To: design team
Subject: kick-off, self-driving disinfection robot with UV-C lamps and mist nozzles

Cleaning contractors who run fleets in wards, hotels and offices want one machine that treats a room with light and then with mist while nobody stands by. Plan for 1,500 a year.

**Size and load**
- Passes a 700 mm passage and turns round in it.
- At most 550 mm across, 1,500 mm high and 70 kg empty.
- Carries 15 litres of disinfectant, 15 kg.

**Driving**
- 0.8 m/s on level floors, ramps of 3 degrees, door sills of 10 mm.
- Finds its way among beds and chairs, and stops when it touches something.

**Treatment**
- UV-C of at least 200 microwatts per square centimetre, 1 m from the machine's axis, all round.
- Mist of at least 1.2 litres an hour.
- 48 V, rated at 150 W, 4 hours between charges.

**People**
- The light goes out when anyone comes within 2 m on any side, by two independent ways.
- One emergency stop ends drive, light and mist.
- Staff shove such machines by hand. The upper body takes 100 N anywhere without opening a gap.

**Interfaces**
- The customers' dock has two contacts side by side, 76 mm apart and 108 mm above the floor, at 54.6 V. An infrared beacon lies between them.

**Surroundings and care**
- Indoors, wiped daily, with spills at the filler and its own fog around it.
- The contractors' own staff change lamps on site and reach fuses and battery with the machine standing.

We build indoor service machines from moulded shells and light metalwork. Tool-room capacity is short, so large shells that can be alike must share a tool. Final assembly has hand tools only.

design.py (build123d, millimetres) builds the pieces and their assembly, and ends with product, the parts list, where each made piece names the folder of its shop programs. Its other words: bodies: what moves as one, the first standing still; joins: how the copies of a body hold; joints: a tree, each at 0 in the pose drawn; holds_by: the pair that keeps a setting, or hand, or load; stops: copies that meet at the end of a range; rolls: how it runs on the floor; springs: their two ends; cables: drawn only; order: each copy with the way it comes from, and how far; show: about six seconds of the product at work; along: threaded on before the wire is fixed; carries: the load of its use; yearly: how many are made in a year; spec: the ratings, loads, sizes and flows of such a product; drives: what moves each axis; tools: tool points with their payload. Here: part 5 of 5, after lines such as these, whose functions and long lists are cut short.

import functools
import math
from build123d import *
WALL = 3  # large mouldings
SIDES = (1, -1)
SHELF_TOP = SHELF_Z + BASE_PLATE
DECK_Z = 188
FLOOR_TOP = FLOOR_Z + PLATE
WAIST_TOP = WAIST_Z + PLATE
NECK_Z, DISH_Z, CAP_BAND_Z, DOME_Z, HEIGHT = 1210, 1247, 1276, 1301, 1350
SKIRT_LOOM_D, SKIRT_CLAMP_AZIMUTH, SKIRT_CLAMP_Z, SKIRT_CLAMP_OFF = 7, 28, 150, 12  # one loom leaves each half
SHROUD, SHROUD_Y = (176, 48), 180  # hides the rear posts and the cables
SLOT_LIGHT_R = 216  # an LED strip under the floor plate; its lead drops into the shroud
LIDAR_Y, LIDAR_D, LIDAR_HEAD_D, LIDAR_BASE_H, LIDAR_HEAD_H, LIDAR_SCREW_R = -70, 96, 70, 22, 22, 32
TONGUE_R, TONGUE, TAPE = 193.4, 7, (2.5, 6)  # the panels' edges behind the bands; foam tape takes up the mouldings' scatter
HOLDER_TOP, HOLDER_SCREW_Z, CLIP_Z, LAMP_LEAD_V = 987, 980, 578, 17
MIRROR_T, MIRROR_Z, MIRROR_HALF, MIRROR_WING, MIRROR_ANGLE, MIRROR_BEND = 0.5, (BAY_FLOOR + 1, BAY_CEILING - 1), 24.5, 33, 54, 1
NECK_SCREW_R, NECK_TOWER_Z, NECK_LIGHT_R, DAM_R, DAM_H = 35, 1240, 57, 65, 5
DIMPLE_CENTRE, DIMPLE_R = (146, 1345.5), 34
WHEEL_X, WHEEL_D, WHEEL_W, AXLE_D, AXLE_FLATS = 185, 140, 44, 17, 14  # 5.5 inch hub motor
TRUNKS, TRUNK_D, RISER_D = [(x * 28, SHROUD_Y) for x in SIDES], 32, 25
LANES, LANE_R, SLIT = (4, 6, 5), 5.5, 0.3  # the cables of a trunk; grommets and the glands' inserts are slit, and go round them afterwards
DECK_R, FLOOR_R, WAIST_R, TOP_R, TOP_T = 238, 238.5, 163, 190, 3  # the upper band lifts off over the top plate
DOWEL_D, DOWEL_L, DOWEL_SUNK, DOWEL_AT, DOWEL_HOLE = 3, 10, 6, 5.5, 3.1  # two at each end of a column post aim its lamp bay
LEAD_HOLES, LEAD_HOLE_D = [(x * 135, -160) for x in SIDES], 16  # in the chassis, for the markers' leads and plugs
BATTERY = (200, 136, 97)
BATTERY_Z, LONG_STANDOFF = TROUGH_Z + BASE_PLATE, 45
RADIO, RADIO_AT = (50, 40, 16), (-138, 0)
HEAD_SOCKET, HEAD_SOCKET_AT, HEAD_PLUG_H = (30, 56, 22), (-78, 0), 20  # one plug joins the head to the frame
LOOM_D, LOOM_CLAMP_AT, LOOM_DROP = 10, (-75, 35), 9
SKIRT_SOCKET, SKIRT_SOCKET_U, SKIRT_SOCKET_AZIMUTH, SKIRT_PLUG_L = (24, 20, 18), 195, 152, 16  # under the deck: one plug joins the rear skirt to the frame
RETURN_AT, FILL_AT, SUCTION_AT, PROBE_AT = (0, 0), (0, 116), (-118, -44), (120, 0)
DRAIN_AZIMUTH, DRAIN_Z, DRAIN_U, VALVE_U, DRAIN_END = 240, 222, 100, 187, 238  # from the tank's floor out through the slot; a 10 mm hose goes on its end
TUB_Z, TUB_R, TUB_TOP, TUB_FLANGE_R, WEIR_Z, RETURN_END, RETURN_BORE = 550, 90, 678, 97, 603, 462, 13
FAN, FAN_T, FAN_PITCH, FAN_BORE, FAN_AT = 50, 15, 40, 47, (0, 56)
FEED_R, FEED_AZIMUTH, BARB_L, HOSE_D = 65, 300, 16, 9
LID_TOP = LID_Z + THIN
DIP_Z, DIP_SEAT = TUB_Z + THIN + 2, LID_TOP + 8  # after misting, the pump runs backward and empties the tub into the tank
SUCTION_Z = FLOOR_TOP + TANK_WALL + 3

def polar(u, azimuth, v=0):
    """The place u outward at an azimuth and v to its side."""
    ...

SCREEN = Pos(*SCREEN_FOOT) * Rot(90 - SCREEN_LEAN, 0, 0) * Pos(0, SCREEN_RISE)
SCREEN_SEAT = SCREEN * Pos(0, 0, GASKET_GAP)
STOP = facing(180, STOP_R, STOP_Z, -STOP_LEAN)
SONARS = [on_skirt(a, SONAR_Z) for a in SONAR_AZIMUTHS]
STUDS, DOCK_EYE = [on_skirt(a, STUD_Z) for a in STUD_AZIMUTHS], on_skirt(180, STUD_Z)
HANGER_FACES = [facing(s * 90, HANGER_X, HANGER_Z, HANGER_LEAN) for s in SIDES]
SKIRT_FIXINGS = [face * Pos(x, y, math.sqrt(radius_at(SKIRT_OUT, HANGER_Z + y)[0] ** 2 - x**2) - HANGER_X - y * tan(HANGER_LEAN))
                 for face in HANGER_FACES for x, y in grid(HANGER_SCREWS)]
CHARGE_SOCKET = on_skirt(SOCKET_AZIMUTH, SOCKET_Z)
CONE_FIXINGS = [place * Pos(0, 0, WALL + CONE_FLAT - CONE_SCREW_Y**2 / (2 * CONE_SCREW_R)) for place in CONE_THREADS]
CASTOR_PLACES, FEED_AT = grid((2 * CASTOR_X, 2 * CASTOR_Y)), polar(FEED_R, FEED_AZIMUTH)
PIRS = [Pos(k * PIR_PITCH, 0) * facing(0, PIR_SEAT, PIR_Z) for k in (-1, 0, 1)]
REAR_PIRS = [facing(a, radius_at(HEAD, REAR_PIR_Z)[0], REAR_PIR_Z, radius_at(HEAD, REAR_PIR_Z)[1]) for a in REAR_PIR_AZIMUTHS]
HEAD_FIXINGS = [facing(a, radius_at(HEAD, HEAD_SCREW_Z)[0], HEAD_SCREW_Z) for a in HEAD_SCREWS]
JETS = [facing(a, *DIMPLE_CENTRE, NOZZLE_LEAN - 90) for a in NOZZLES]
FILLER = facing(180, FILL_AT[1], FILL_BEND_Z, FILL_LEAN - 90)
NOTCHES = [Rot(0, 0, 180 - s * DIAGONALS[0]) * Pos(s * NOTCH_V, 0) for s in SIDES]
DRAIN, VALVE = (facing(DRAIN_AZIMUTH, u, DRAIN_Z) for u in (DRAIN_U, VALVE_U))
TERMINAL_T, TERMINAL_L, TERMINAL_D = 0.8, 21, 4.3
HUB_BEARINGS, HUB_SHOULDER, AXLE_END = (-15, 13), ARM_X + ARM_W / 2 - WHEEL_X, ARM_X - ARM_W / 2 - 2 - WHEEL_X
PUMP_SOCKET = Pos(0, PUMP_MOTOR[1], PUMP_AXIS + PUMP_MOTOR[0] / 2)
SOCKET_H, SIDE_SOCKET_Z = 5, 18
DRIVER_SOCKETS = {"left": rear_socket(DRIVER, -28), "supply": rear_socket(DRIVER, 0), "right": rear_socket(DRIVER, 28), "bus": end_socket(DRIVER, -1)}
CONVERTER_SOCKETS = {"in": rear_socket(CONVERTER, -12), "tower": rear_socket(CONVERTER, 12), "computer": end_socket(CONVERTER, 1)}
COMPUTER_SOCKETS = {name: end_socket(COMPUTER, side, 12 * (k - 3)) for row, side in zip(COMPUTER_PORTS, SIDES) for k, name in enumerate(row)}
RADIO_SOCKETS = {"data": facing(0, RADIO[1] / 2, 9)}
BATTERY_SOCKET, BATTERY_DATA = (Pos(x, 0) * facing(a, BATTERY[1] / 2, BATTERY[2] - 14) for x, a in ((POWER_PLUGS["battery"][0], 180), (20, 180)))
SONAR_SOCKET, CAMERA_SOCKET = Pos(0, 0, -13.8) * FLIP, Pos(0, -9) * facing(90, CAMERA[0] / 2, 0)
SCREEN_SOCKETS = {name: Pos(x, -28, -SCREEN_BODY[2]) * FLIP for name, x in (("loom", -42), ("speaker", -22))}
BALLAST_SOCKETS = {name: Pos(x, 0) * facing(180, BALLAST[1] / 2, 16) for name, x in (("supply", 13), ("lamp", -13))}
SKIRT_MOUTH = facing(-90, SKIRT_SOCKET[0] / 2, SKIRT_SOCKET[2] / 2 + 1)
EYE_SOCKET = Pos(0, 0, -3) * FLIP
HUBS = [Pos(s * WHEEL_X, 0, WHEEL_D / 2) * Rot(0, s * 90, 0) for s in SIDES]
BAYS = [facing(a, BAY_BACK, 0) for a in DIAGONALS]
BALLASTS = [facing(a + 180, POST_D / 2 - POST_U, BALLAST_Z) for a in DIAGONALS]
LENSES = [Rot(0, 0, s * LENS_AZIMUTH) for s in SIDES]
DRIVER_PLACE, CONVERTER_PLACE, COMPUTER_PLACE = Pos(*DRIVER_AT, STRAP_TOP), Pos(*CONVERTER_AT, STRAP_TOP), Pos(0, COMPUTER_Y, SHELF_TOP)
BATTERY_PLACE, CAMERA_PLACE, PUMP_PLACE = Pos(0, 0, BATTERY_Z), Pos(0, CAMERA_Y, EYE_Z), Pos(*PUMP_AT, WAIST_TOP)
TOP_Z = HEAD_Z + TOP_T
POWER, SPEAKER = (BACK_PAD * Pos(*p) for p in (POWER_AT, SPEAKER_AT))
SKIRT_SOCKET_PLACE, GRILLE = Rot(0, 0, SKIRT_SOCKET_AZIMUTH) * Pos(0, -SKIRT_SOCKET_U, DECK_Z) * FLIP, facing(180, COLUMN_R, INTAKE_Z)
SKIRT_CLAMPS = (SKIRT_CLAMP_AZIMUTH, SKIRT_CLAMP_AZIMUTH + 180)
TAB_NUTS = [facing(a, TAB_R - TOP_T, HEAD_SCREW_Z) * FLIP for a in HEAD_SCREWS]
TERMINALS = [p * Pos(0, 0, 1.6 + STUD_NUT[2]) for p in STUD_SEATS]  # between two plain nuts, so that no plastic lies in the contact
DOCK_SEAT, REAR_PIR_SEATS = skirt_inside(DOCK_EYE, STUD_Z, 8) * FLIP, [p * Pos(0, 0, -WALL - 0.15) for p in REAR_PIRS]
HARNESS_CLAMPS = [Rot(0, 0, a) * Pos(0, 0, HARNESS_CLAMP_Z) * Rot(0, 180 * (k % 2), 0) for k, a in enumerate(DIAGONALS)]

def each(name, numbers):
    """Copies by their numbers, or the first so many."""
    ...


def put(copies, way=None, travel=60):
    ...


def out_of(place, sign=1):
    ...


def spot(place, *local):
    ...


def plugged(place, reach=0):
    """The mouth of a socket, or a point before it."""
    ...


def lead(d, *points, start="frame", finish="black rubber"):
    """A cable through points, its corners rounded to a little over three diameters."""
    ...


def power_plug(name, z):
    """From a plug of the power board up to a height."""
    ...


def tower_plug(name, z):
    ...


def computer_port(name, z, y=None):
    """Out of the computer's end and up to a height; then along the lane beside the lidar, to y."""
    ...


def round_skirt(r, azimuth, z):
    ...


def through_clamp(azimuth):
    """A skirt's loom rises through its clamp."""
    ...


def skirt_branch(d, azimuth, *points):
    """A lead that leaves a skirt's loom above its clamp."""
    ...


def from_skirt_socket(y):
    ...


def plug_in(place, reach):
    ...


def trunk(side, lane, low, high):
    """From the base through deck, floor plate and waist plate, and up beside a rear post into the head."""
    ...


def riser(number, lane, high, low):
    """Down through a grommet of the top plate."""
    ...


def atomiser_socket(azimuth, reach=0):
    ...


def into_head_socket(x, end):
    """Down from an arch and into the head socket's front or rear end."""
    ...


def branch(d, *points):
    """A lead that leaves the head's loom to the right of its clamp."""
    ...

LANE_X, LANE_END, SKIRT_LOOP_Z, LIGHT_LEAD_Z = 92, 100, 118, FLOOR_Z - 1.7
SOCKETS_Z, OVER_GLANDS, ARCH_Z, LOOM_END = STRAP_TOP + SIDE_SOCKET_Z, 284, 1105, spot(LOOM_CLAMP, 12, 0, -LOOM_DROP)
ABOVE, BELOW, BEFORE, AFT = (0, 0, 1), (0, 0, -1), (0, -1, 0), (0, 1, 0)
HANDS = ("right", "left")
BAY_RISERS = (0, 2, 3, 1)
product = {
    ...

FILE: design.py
    # Rails. Battery 48 V, fused 20 A on the power board; charged at 54.6 V, 3 A, by the two studs or the socket, each behind diodes of its own, through a 5 A fuse.
    #   48 V behind a 5 A fuse and the power button, 2 A: the converter, and through the stop button the coils of both stop relays.
    #   48 V behind a 20 A relay and a 10 A fuse each: the wheel driver (8 A at peak), the tower board (7 A). The stop button drops both; the computers stay on.
    #   12 V from the converter, 8 A: computer and screen. 12 V and 5 V made on the tower board, 1 A: fan, pump, neck light, sensors.
    # Each hub motor has phases, Hall sensors and encoder in one cable from the wheel driver, which holds the wheels, and shorts them when off: it is for level floors, and has no brake.
    # The computer feeds and reads lidar, sonars, dock receiver, depth camera and bumper strips, lights markers and slot, and speaks to battery, driver and screen.
    #   It reads the volts on both inlets and behind both relays: it doesn't drive with the adapter in or a relay stuck, and after a stop waits for a start on the screen.
    # The tower board switches ballasts, atomisers, fan, pump and neck light, reads the level probe, and speaks to the screen.
    #   Any of the six presence sensors puts the lamps out in two ways: the controller opens a transistor for each pair, and a logic gate drops the relay that feeds the ballasts (3.4 A).
    #   A broken sensor lead reads as a person, and a hung controller drops the relay too. The controller reads each pair's current and the volts behind the relay,
    #   and tries both ways before every start. The stop button's second contact goes to it as well.
    # The screen feeds radio and speaker. All that goes to the head passes one plug, and a loop that lets the head lift 200.
    # Each half of the skirt hangs on one loom and one plug
    "cables": [
        lead(6, *plug_in(BATTERY_PLACE * BATTERY_SOCKET, 19)[::-1], spot(BATTERY_PLACE * BATTERY_SOCKET, 0, 28, SOCKET_H + 47), *power_plug("battery", BATTERY_Z + BATTERY[2] + 14)[::-1],
            finish="red rubber"),
        lead(3, *plug_in(BATTERY_PLACE * BATTERY_DATA, 27)[::-1], spot(BATTERY_PLACE * BATTERY_DATA, 0, 46, SOCKET_H + 27), *computer_port("battery", 157, LANE_END)[::-1]),
        lead(6, *power_plug("driver", SOCKETS_Z), *plug_in(DRIVER_PLACE * DRIVER_SOCKETS["supply"], 10), finish="red rubber"),
        *[lead(6, spot(hub, 0, 0, AXLE_END), (s * 114, 0, WHEEL_D / 2), (s * 116, 20, 140), (s * 116, 107, 140), *plug_in(DRIVER_PLACE * DRIVER_SOCKETS[hand], 32), start="axle")
            for hub, s, hand in zip(HUBS, SIDES, HANDS)],
        lead(4, *power_plug("converter", 158), *plug_in(CONVERTER_PLACE * CONVERTER_SOCKETS["in"], 40)),
        lead(4, *power_plug("sense", 160), *computer_port("sense", 160, LANE_END)[::-1]),
        lead(4, *plug_in(CONVERTER_PLACE * CONVERTER_SOCKETS["computer"], 15)[::-1], *computer_port("supply", SOCKETS_Z)[::-1]),
        lead(3, *plug_in(DRIVER_PLACE * DRIVER_SOCKETS["bus"], 15)[::-1], *computer_port("bus", SOCKETS_Z)[::-1]),
        lead(4, (0, LIDAR_Y, DECK_Z + SOCKET_H), (0, LIDAR_Y, 160), *computer_port("lidar", 160)[::-1]),
        lead(SKIRT_LOOM_D, plugged(COMPUTER_PLACE * COMPUTER_SOCKETS["front skirt"]), plugged(COMPUTER_PLACE * COMPUTER_SOCKETS["front skirt"], 37), round_skirt(206, -61, 103),
            round_skirt(220, -60, 152), round_skirt(222, -35, 145), round_skirt(224, -5, SKIRT_LOOP_Z), *through_clamp(SKIRT_CLAMPS[0])),
        *[skirt_branch(3, SKIRT_CLAMPS[0], *plug_in(place * SONAR_SOCKET, 24)) for place in SONARS[1:3]],
        lead(3, *plug_in(SONARS[0] * SONAR_SOCKET, 12)[::-1], *plug_in(SONARS[1] * SONAR_SOCKET, 12)),
        lead(SKIRT_LOOM_D, *(spot(SKIRT_SOCKET_PLACE * SKIRT_MOUTH, 0, y, z) for y, z in ((0, SKIRT_PLUG_L), (0, 88), (DECK_Z - 10 - SKIRT_LOOP_Z, 88))),
            round_skirt(216, 155, SKIRT_LOOP_Z), round_skirt(216, 182, SKIRT_LOOP_Z), *through_clamp(SKIRT_CLAMPS[1])),
        skirt_branch(3, SKIRT_CLAMPS[1], *plug_in(SONARS[-1] * SONAR_SOCKET, 14)),
        skirt_branch(3, SKIRT_CLAMPS[1], round_skirt(222, 184, 160), *plug_in(DOCK_SEAT * EYE_SOCKET, 10)),
        *[skirt_branch(3, SKIRT_CLAMPS[1], *(spot(terminal, 0, -TERMINAL_L - y, TERMINAL_D / 2 - 0.5) for y in (26, 0))) for terminal in TERMINALS],
        skirt_branch(4, SKIRT_CLAMPS[1], round_skirt(222, 180, 160), round_skirt(214, 158, 150), spot(CHARGE_SOCKET, 0, 0, -34), spot(CHARGE_SOCKET, 0, 0, -16)),
        lead(4, *from_skirt_socket(5), *power_plug("socket", 150)[::-1]),
        lead(4, *from_skirt_socket(0), *power_plug("contacts", 140)[::-1], finish="red rubber"),
        lead(4, *from_skirt_socket(-5), (56, 150, 178), *computer_port("rear skirt", 178, LANE_END)[::-1]),
        *[lead(3, spot(lens, 0, -228, 48), spot(lens, 0, -218, 48), (*hole, 48), (*hole, SHELF_TOP + SIDE_SOCKET_Z),
            *plug_in(COMPUTER_PLACE * COMPUTER_SOCKETS[f"{hand} marker"], 25)) for lens, hole, hand in zip(LENSES, LEAD_HOLES, HANDS)],
        *[lead(3, *(round_skirt(DECK_R + 2, azimuth, z) for z in (DECK_Z, 176)), *computer_port(port, 176, y)[::-1]) for azimuth, port, y in ((-28, "front bumper", None), (232, "rear bumper", 80))],
        lead(3, *computer_port("light", 163, LANE_END), *((TRUNKS[0][0], SHROUD_Y - LANE_R, z) for z in (163, 204)), (0, SHROUD_Y + 8, 216), (0, SHROUD_Y + 8, LIGHT_LEAD_Z),
            (0, SLOT_LIGHT_R - 4, LIGHT_LEAD_Z)),
        lead(LANES[1], *power_plug("tower", 164), *trunk(1, 1, 164, ARCH_Z), *tower_plug("supply", ARCH_Z)[::-1], finish="red rubber"),
        lead(LANES[2], *computer_port("camera", 170, LANE_END), *trunk(1, 2, 170, 0)[:2], (140, 110, 300), (172, 0, 320), (130, -125, 340), (80, -136, 400),
            *plug_in(CAMERA_PLACE * CAMERA_SOCKET, 20)),
        lead(LANES[0], *plug_in(CONVERTER_PLACE * CONVERTER_SOCKETS["tower"], 50)[::-1], *trunk(-1, 0, 154, ARCH_Z), *into_head_socket(0, 1)),
        lead(LANES[1], *power_plug("buttons", 125), *trunk(-1, 2, 150, ARCH_Z), *into_head_socket(8, 1)),
        lead(LANES[2], *computer_port("screen", 169, LANE_END), *trunk(-1, 1, 169, ARCH_Z), *into_head_socket(-8, 1)),
        lead(6, *tower_plug("head", ARCH_Z), (30, -52, ARCH_Z), *into_head_socket(6, -1)),
        lead(3, *plug_in(Pos(*RADIO_AT, TOP_Z) * RADIO_SOCKETS["data"], 27)[::-1], *into_head_socket(-6, -1)[1:]),
        lead(LOOM_D, *((*HEAD_SOCKET_AT, z) for z in (TOP_Z + HEAD_SOCKET[2] + HEAD_PLUG_H, 1130)), (-72, 135, 1130), (-138, 112, 1150),
            spot(Pos(LOOM_END), -75, 0), LOOM_END),
        branch(6, (-42, -50, 1130), *plug_in(SCREEN_SEAT * SCREEN_SOCKETS["loom"], 30)),
        branch(5, spot(POWER, 0, 0, -80), spot(POWER, 0, 0, -30)),
        lead(4, spot(POWER, 0, 5, -30), spot(POWER, 0, 5, -70), spot(STOP, 0, 0, -70), spot(STOP, 0, 0, -47)),
        branch(3, (-30, NECK_LIGHT_R, 1150), (0, NECK_LIGHT_R, 1150), (0, NECK_LIGHT_R, NECK_Z)),  # a drip loop
        branch(3, (-52, -70, 1085), *plug_in(PIRS[0] * EYE_SOCKET, 30)),
        *[lead(3, *plug_in(a * EYE_SOCKET, 12)[::-1], *plug_in(b * EYE_SOCKET, 12)) for a, b in zip(PIRS, PIRS[1:])],
        branch(3, *plug_in(REAR_PIR_SEATS[1] * EYE_SOCKET, 50)),
        *[lead(3, *plug_in(REAR_PIR_SEATS[1] * EYE_SOCKET, 12)[::-1], *plug_in(seat * EYE_SOCKET, 8)) for seat in REAR_PIR_SEATS[::2]],
        lead(3, spot(SPEAKER, 0, 0, -WALL - 5.5), spot(SPEAKER, 0, 0, -40), (-38, 10, 1120), *plug_in(SCREEN_SEAT * SCREEN_SOCKETS["speaker"], 30)),
        *[lead(4, *tower_plug(f"lamp {k + 1}", 1095 + 12 * (k > 1)), *riser(BAY_RISERS[k], (0, 2, 3.5, 0)[k], 1095 + 12 * (k > 1), 1035),
            *plug_in(BALLASTS[k] * BALLAST_SOCKETS["supply"], 50)) for k in range(4)],
        *[lead(3, *plug_in(ballast * BALLAST_SOCKETS["lamp"], 35)[::-1], *(spot(bay, LAMP_LEAD_V, HOLDER_SCREW_Z, z) for z in (-20, MIRROR_T))) for ballast,
            bay in zip(BALLASTS, BAYS)],
        lead(4, *tower_plug("atomisers", 1090), *riser(2, 0, 1090, 590), atomiser_socket(150, 26), atomiser_socket(150)),
        *[lead(3, atomiser_socket(a), atomiser_socket(a, 13), atomiser_socket(a + 30, 18), atomiser_socket(a + 60, 13), atomiser_socket(a + 60)) for a in range(150, 450, 60)],
        lead(3, *tower_plug("fan", 1085), *riser(0, 1, 1085, LID_TOP + 40), (50, -45, LID_TOP + 7), *((x, FAN_AT[1], LID_TOP + 7) for x in (50, FAN / 2))),
        lead(3, *tower_plug("probe", 1090), *riser(0, 2, 1090, 700), (40, -104, 660), (40, -150, 525), (120, -100, 525), (*PROBE_AT, 525), (*PROBE_AT, WAIST_TOP + 14)),
        lead(3, *tower_plug("pump", 1085), *riser(1, 1, 1085, 700), (-40, -104, 660), (-40, -150, 525), (-120, -100, 525), (-155, -50, 525), (-155, 20, 555),
            *plug_in(PUMP_PLACE * PUMP_SOCKET, 27)),
    ],
    "order": [
        put("Chassis-1"), put(each("Small grommet", 2), ABOVE), put(each("Buffer", 2), BELOW),
        *[{"group": f"drive {k}", "steps": [
            put(f"Swing arm-{k}"), put(f"Bush-{2 * k - 1}", (1, 0, 0)), put(f"Bush-{2 * k}", (-1, 0, 0)),
            put(f"Pivot block-{k}", ABOVE), put(f"Pivot pin-{k}", (s, 0, 0)), put(f"Circlip-{k}", (-s, 0, 0)), put(f"Set screw-{k}", BELOW),
            put([f"Hub stator-{k}", f"Hub rotor-{k}", f"Hub tyre-{k}", *each("Hub bearing", (2 * k - 1, 2 * k))], (s, 0, 0)),
            put(f"Axle cap-{k}", ABOVE), put(each("Axle screw", (2 * k - 1, 2 * k)), ABOVE), put(f"Spring seat-{k}", ABOVE), put(f"Lower seat screw-{k}", ABOVE)]}
            for k, s in enumerate(SIDES, 1)],
        {"group": "axle", "steps": [put("Cross beam-1"), put("@drive 1", (1, 0, 0)), put("@drive 2", (-1, 0, 0)), put(each("Beam screw", 4), ABOVE)]}, put("@axle", BELOW, 150),
        put(each("Block screw", 8), ABOVE), put(each("Buffer", (3, 4)), BELOW), put(each("Buffer", (5, 6)), BELOW), put(each("Stop washer", 2), BELOW),
        put(each("Stop screw", 2), BELOW, 80), put(each("Stop screw nut", 2), ABOVE),
        put(each("Pillar", 4), ABOVE), put(each("Pillar screw", 4), BELOW),

        *[put([f"Castor stem-{k}", f"Castor fork-{k}", *each("Castor wheel", (2 * k - 1, 2 * k))], BELOW) for k in range(1, 5)], put(each("Castor screw", 16), BELOW, 90),
        put("Battery-1", ABOVE, 120), put(each("Long standoff", 4), ABOVE),
        {"group": "strap", "steps": [put("Battery strap-1"), put(each("Press nut", 8), BELOW, 120), put(each("Foam pad", 2), BELOW, 120)]}, put("@strap", ABOVE, 120), put(each("Strap screw", 4), ABOVE, 120),
        put(["Wheel driver-1", "Converter-1", "Computer-1"], ABOVE, 120), put(each("Case screw", 12), ABOVE, 120),
        put(each("Standoff", 4), ABOVE), put("Power board-1", ABOVE, 120), put(each("Board screw", 4), ABOVE, 120),
        {"group": "foot", "steps": [put("Foot ring-1"), put(each("Corner lens", 2), ABOVE), put(each("Marker light", 2), ABOVE), put(each("Kick strip", 2), BELOW)]},
        put("@foot", BELOW, 90), put(each("Foot screw", 8), ABOVE), put(each("Spring", 2), ABOVE, 120),
        {"group": "lidar", "steps": [put("Lidar plate-1"), put(["Lidar base-1", "Lidar head-1"], ABOVE), put(each("Lidar screw", 3), BELOW)]},
        *[{"group": f"hanger {k}", "steps": [put(f"Skirt hanger-{k}"), put(each("Press nut", range(17 + 4 * k, 21 + 4 * k)), out_of(face, -1), 40)]} for k,
            face in enumerate(HANGER_FACES, 1)],
        {"group": "deck", "steps": [
            put("Deck-1"), put(each("Trunk grommet", 2), ABOVE), put(each("Spring seat", (3, 4)), BELOW), put(each("Upper seat screw", 2), BELOW),
            put(each("Slot post", 4), ABOVE), put(each("Slot post screw", 4), BELOW), put(["Skirt socket-1", "Skirt plug-1"], BELOW), put(each("Skirt socket screw", 2), BELOW),
            put(each("Skirt mount", 4), BELOW), put("@hanger 1", BELOW), put("@hanger 2", BELOW), put(each("Hanger washer", 4), BELOW, 90), put(each("Hanger screw", 4), BELOW, 90)]},
        put("@deck", ABOVE, 100), put(each("Deck screw", 4), ABOVE), put("Slot cover-1", ABOVE), put(each("Cover screw", 4), ABOVE),
        put("Bumper strip-1", BEFORE, 260), put("Bumper strip-2", AFT, 260), put("Drip lip-1", ABOVE),
        {"group": "tank", "steps": [put("Tank-1"), put("Drain boss-1", BELOW), put(["Lance seal-1", "Suction seal-1", "Return seal-1", "Fill seal-1"], ABOVE)]},
        {"group": "drain hose", "steps": [put("Drain tube-1"), put("Drain clip-1", out_of(DRAIN, -1), 20), put("Drain clip-2", out_of(DRAIN), 20)]},
        {"group": "floor", "steps": [
            put("Floor plate-1"), put("Slot light-1", BELOW), put(["Trunk gland-1", "Right gland insert-1"], ABOVE), put(["Trunk gland-2", "Left gland insert-1"], ABOVE),
            put(each("Gland nut", 2), BELOW),
            put(each("Tank post", 4), ABOVE), put(each("Tank post screw", 4), BELOW), put("@tank", ABOVE, 280), put("@drain hose", out_of(DRAIN), 140),
            {"put": ["Drain valve-1", "Drain lever-1"], "path": [out_of(VALVE, BARB_L + 0.5), (0, 0, -60)]}, put(each("Valve screw", 2), ABOVE),
            put("Drain cap-1", out_of(VALVE), 20)]},
        put("@floor", ABOVE), put(each("Slot post screw", range(5, 9)), ABOVE),
        *[{"group": f"post {k}", "steps": [
            put(f"Column post-{k}"), put(each("Post dowel", (2 * k - 1, 2 * k)), BELOW, 20), put(each("Post dowel", (2 * k + 7, 2 * k + 8)), ABOVE, 20), put(f"Ballast-{k}", out_of(place)),
            put(each("Ballast screw", (2 * k - 1, 2 * k)), out_of(place)), put(f"Harness clamp-{k}", tuple(-Plane(HARNESS_CLAMPS[k - 1]).x_dir))]} for k, place in enumerate(BALLASTS, 1)],
        *[{"group": f"atomiser {k}", "steps": [put(f"Atomiser-{k}"), put(f"Atomiser seal-{k}", ABOVE, 20)]} for k in range(1, 7)],
        {"group": "lid", "steps": [
            put("Mist lid-1"), put("Mist duct-1", ABOVE), put("Dip tube-1", ABOVE, 160), put(["Fan frame-1", "Fan rotor-1"], ABOVE), put("Fan flange-1", ABOVE),
            put(each("Fan screw", 4), ABOVE)]},
        {"group": "chamber", "steps": [
            put("Mist tub-1"), put(each("Lid insert", 6), ABOVE), *[put(f"@atomiser {k}", BELOW, 110) for k in range(1, 7)],
            put("Lid gasket-1", ABOVE), put("@lid", ABOVE, 140), put(each("Lid screw", 6), ABOVE), put("Intake hose-1", ABOVE, 30)]},
        {"group": "waist", "steps": [
            put("Waist plate-1"), *[put(f"Edge trim-{k}", tuple(-Plane(place).y_dir)) for k, place in enumerate(NOTCHES, 1)],
            put(each("Long standoff", range(5, 8)), ABOVE), put("Tub shelf-1", ABOVE), put(each("Shelf screw", 3), ABOVE), put("@chamber", ABOVE, 80),
            put("Feed pump-1", ABOVE), put(each("Case screw", (21, 22)), ABOVE),
            *[{"put": [f"@post {k}"], "path": [[0, 0, DOWEL_L], out_of(place, -100)]} for k, place in enumerate(BALLASTS, 1)], put(each("Column post screw", 4), BELOW),
            put(each("Foam pad", (3, 4)), BELOW), put("Camera bracket-1", BELOW), put(each("Bracket screw", 2), BELOW), put("Depth camera-1", BEFORE),
            put(each("Camera screw", 2), AFT)]},
        put("@waist", ABOVE), put(each("Tank post screw", range(5, 9)), ABOVE), put(["Suction tube-1", "Level probe-1"], ABOVE, 260),
        *[step for k, hose in enumerate(("Feed hose-1", "Suction hose-1"), 1) for step in (
            {"group": f"hose {k}", "steps": [put(hose), put(each("Hose clip", (2 * k - 1, 2 * k)), BELOW, 20)]}, put(f"@hose {k}", ABOVE, 30))],
        {"group": "collar", "steps": [put("Collar-1"), put("Lower band-1", ABOVE)]}, put("@collar", ABOVE, 750), put(each("Collar screw", 2), ABOVE),
        *[{"group": f"stile {k}", "steps": [put(f"Stile-{k}"), put(f"Press nut-{28 + k}", BELOW, 20)]} for k in (1, 2)],
        put("@stile 1", ABOVE), put("@stile 2", ABOVE), put(each("Stile foot screw", 2), ABOVE),
        {"put": ["Fill pipe-1"], "path": [[0, 0, 80], [0, 120, 0]]},
        *[step for k, place in enumerate(BAYS, 1) for step in (
            {"group": f"bay {k}", "steps": [put(f"Lamp bay-{k}"), put(each("Rod cup", (2 * k - 1, 2 * k)), ABOVE, 20)]},
            put(f"@bay {k}", out_of(place), 80), put(f"Mirror-{k}", out_of(place), 80), put([f"Lamp holder-{k}", f"Lamp clip-{k}"], out_of(place), 80),
            put(each("Bay screw", (2 * k - 1, 2 * k)), out_of(place), 80), put(f"UV lamp-{k}", out_of(place), 80), put(each("Guard rod", (2 * k - 1, 2 * k)), ABOVE, 500))],
        {"group": "top", "steps": [
            put("Top plate-1"), put(each("Press nut", range(9, 17)) + each("Small press nut", 4), BELOW),
            *[put(f"Press nut-{k}", out_of(place), 20) for k, place in enumerate(TAB_NUTS, 17)], put(each("Riser grommet", 4), ABOVE), put(each("Standoff", range(5, 9)), ABOVE), put("Tower board-1", ABOVE),
            put(each("Board screw", range(5, 9)), ABOVE),
            put("Radio-1", ABOVE), put(["Head socket-1", "Head plug-1"], ABOVE), put(each("Case screw", range(13, 21)), ABOVE)]},
        put("@top", ABOVE, 160), put(each("Column post screw", range(5, 9)), ABOVE), put(each("Stile top screw", 2), ABOVE), put("Duct sleeve-1", ABOVE),
        {"group": "panel 1", "steps": [put("Front panel-1"), put(each("Window foil", 2), AFT, 220), put(each("Panel tape", 2), BEFORE, 220)]},
        {"group": "panel 2", "steps": [put("Rear panel-1"), put(each("Window foil", (3, 4)), BEFORE, 220), put(each("Panel tape", (3, 4)), AFT, 220), put(["Filler collar-1", "Vent filter-1"], BEFORE, 220)]},
        *[{"put": [f"@panel {k}"], "path": [[0, 0, TONGUE + 0.5], [0, -s * 220, 0]]} for k, s in enumerate(SIDES, 1)],
        put("Fill mouth-1", out_of(FILLER), 110), put("Fill cap-1", out_of(FILLER)), put(["Intake grille-1", "Intake filter-1"], AFT, 40),
        {"group": "cap", "steps": [
            put("Cap dish-1"), put("Manifold-1", ABOVE, 100), put("Cap band-1", ABOVE), put("Cap dome-1", ABOVE), put(each("Dome screw", 4), BELOW, 100),
            *[put(f"Nozzle tube-{k}", out_of(place), 110) for k, place in enumerate(JETS, 1)]]},
        {"group": "head", "steps": [
            put("Head shell-1"), put("Neck light-1", ABOVE), put("Neck-1", ABOVE), put("@cap", ABOVE, 90), put(each("Neck screw", 4), BELOW), put("Loom clamp-1", BELOW, 170),
            put("Screen gasket-1", out_of(SCREEN)), put("Screen-1", out_of(SCREEN)), put("Screen clamp-1", out_of(SCREEN, -1), 30), put(each("Screen screw", 2), out_of(SCREEN, -1), 30),
            put(each("Presence sensor", 3), AFT, 40), *[put(f"Rear presence sensor-{k}", out_of(place, -1), 30) for k, place in enumerate(REAR_PIRS, 1)],
            put(["Stop button body-1", "Stop button head-1"], out_of(STOP), 30), put("Stop button nut-1", out_of(STOP, -1), 30),
            put("Stop button contacts-1", out_of(STOP, -1), 30),
            put("Power button-1", out_of(POWER), 40), put("Power button nut-1", out_of(POWER, -1), 40), put("Speaker-1", out_of(SPEAKER, -1), 30), put("Upper band-1", BELOW)]},
        put("@head", ABOVE, 175), *[put(f"Head screw-{k}", out_of(place), 30) for k, place in enumerate(HEAD_FIXINGS, 1)],
        {"group": "front cone", "steps": [put("Front cone-1"), put("Camera window-1", AFT)]}, put("@front cone", BEFORE, 260), put("Rear cone-1", AFT, 260),
        *[put(f"Cone screw-{k}", out_of(place), 30) for k, place in enumerate(CONE_FIXINGS, 1)],
        {"put": ["@lidar"], "path": [[0, 0, -LIDAR_BASE_H - LIDAR_HEAD_H - 1], [0, -240, 0]]}, put(each("Lidar plate screw", 2), BELOW, 20),
        {"group": "front skirt", "steps": [put("Front skirt-1"), put("Skirt clamp-1", (*polar(-1, SKIRT_CLAMPS[0]), 0), 30), *[put(f"Sonar-{k}", out_of(place, -1), 30) for k, place in enumerate(SONARS[:-1], 1)]]},
        {"group": "rear skirt", "steps": [
            put("Rear skirt-1"), put("Skirt clamp-2", (*polar(-1, SKIRT_CLAMPS[1]), 0), 30), put("Sonar-4", out_of(SONARS[-1], -1), 30), put("Dock receiver-1", out_of(DOCK_EYE, -1), 30),
            *[put(f"Charging stud-{k}", out_of(place), 30) for k, place in enumerate(STUDS, 1)],
            *[put(copy, out_of(place, -1), 30) for k, place in enumerate(STUDS, 1) for copy in (f"Stud washer-{k}", f"Stud nut-{k}", f"Ring terminal-{k}", f"Stud nut-{k + 2}")],
            put("Charging socket-1", out_of(CHARGE_SOCKET), 30), put("Socket nut-1", out_of(CHARGE_SOCKET, -1), 30)]},
        put("@front skirt", BEFORE, 260), put("@rear skirt", AFT, 260), *[put(f"Skirt screw-{k}", out_of(place), 30) for k, place in enumerate(SKIRT_FIXINGS, 1)],
    ],
    "show": [
        {"move": {"roll": 700, "lidar": 1080}, "seconds": 2},
        {"light": True, "move": {"lidar": 1800, "fan": 1440}, "seconds": 1.2, "steady": True},
        {"move": {"roll": 1100, "lidar": 2520, "fan": 2880}, "seconds": 1.4},
        {"move": {**{f"castor {k}": 180 for k in range(1, 5)}, "lidar": 2880, "fan": 3600}, "seconds": 0.6},
        {"move": {"roll": 500, "lidar": 3600, "fan": 5040}, "seconds": 1.6},
    ],
    "spec": {
        "size": [500, 500, HEIGHT], "grams": 61000, "volts": 48, "watts": 150, "run_hours": 4,
        "flows": [
            {"of": "water with disinfectant", "bar": 0.2, "in": [*SUCTION_AT, SUCTION_Z + 3], "out": [*FEED_AT, DIP_Z + 3], "bore": 3},
            {"of": "water with disinfectant", "bar": 0, "in": [*RETURN_AT, WEIR_Z - 3], "out": [*RETURN_AT, RETURN_END + 3], "bore": 12},
            {"of": "water with disinfectant", "bar": 0.04, "in": [*polar(DRAIN_U, DRAIN_AZIMUTH), FLOOR_TOP], "out": [*polar(DRAIN_END - 3, DRAIN_AZIMUTH), DRAIN_Z],
                "open": {"drain valve": 90}, "shut": {"drain valve": 0}, "bore": 6},
            {"of": "air", "bar": 0, "in": spot(GRILLE), "out": [*FAN_AT, TUB_TOP], "bore": 6},
            {"of": "air with mist", "bar": 0, "in": [*FAN_AT, TUB_TOP], "out": spot(JETS[0], 0, 0, -DIMPLE_R), "bore": 8},
        ],
    },
}
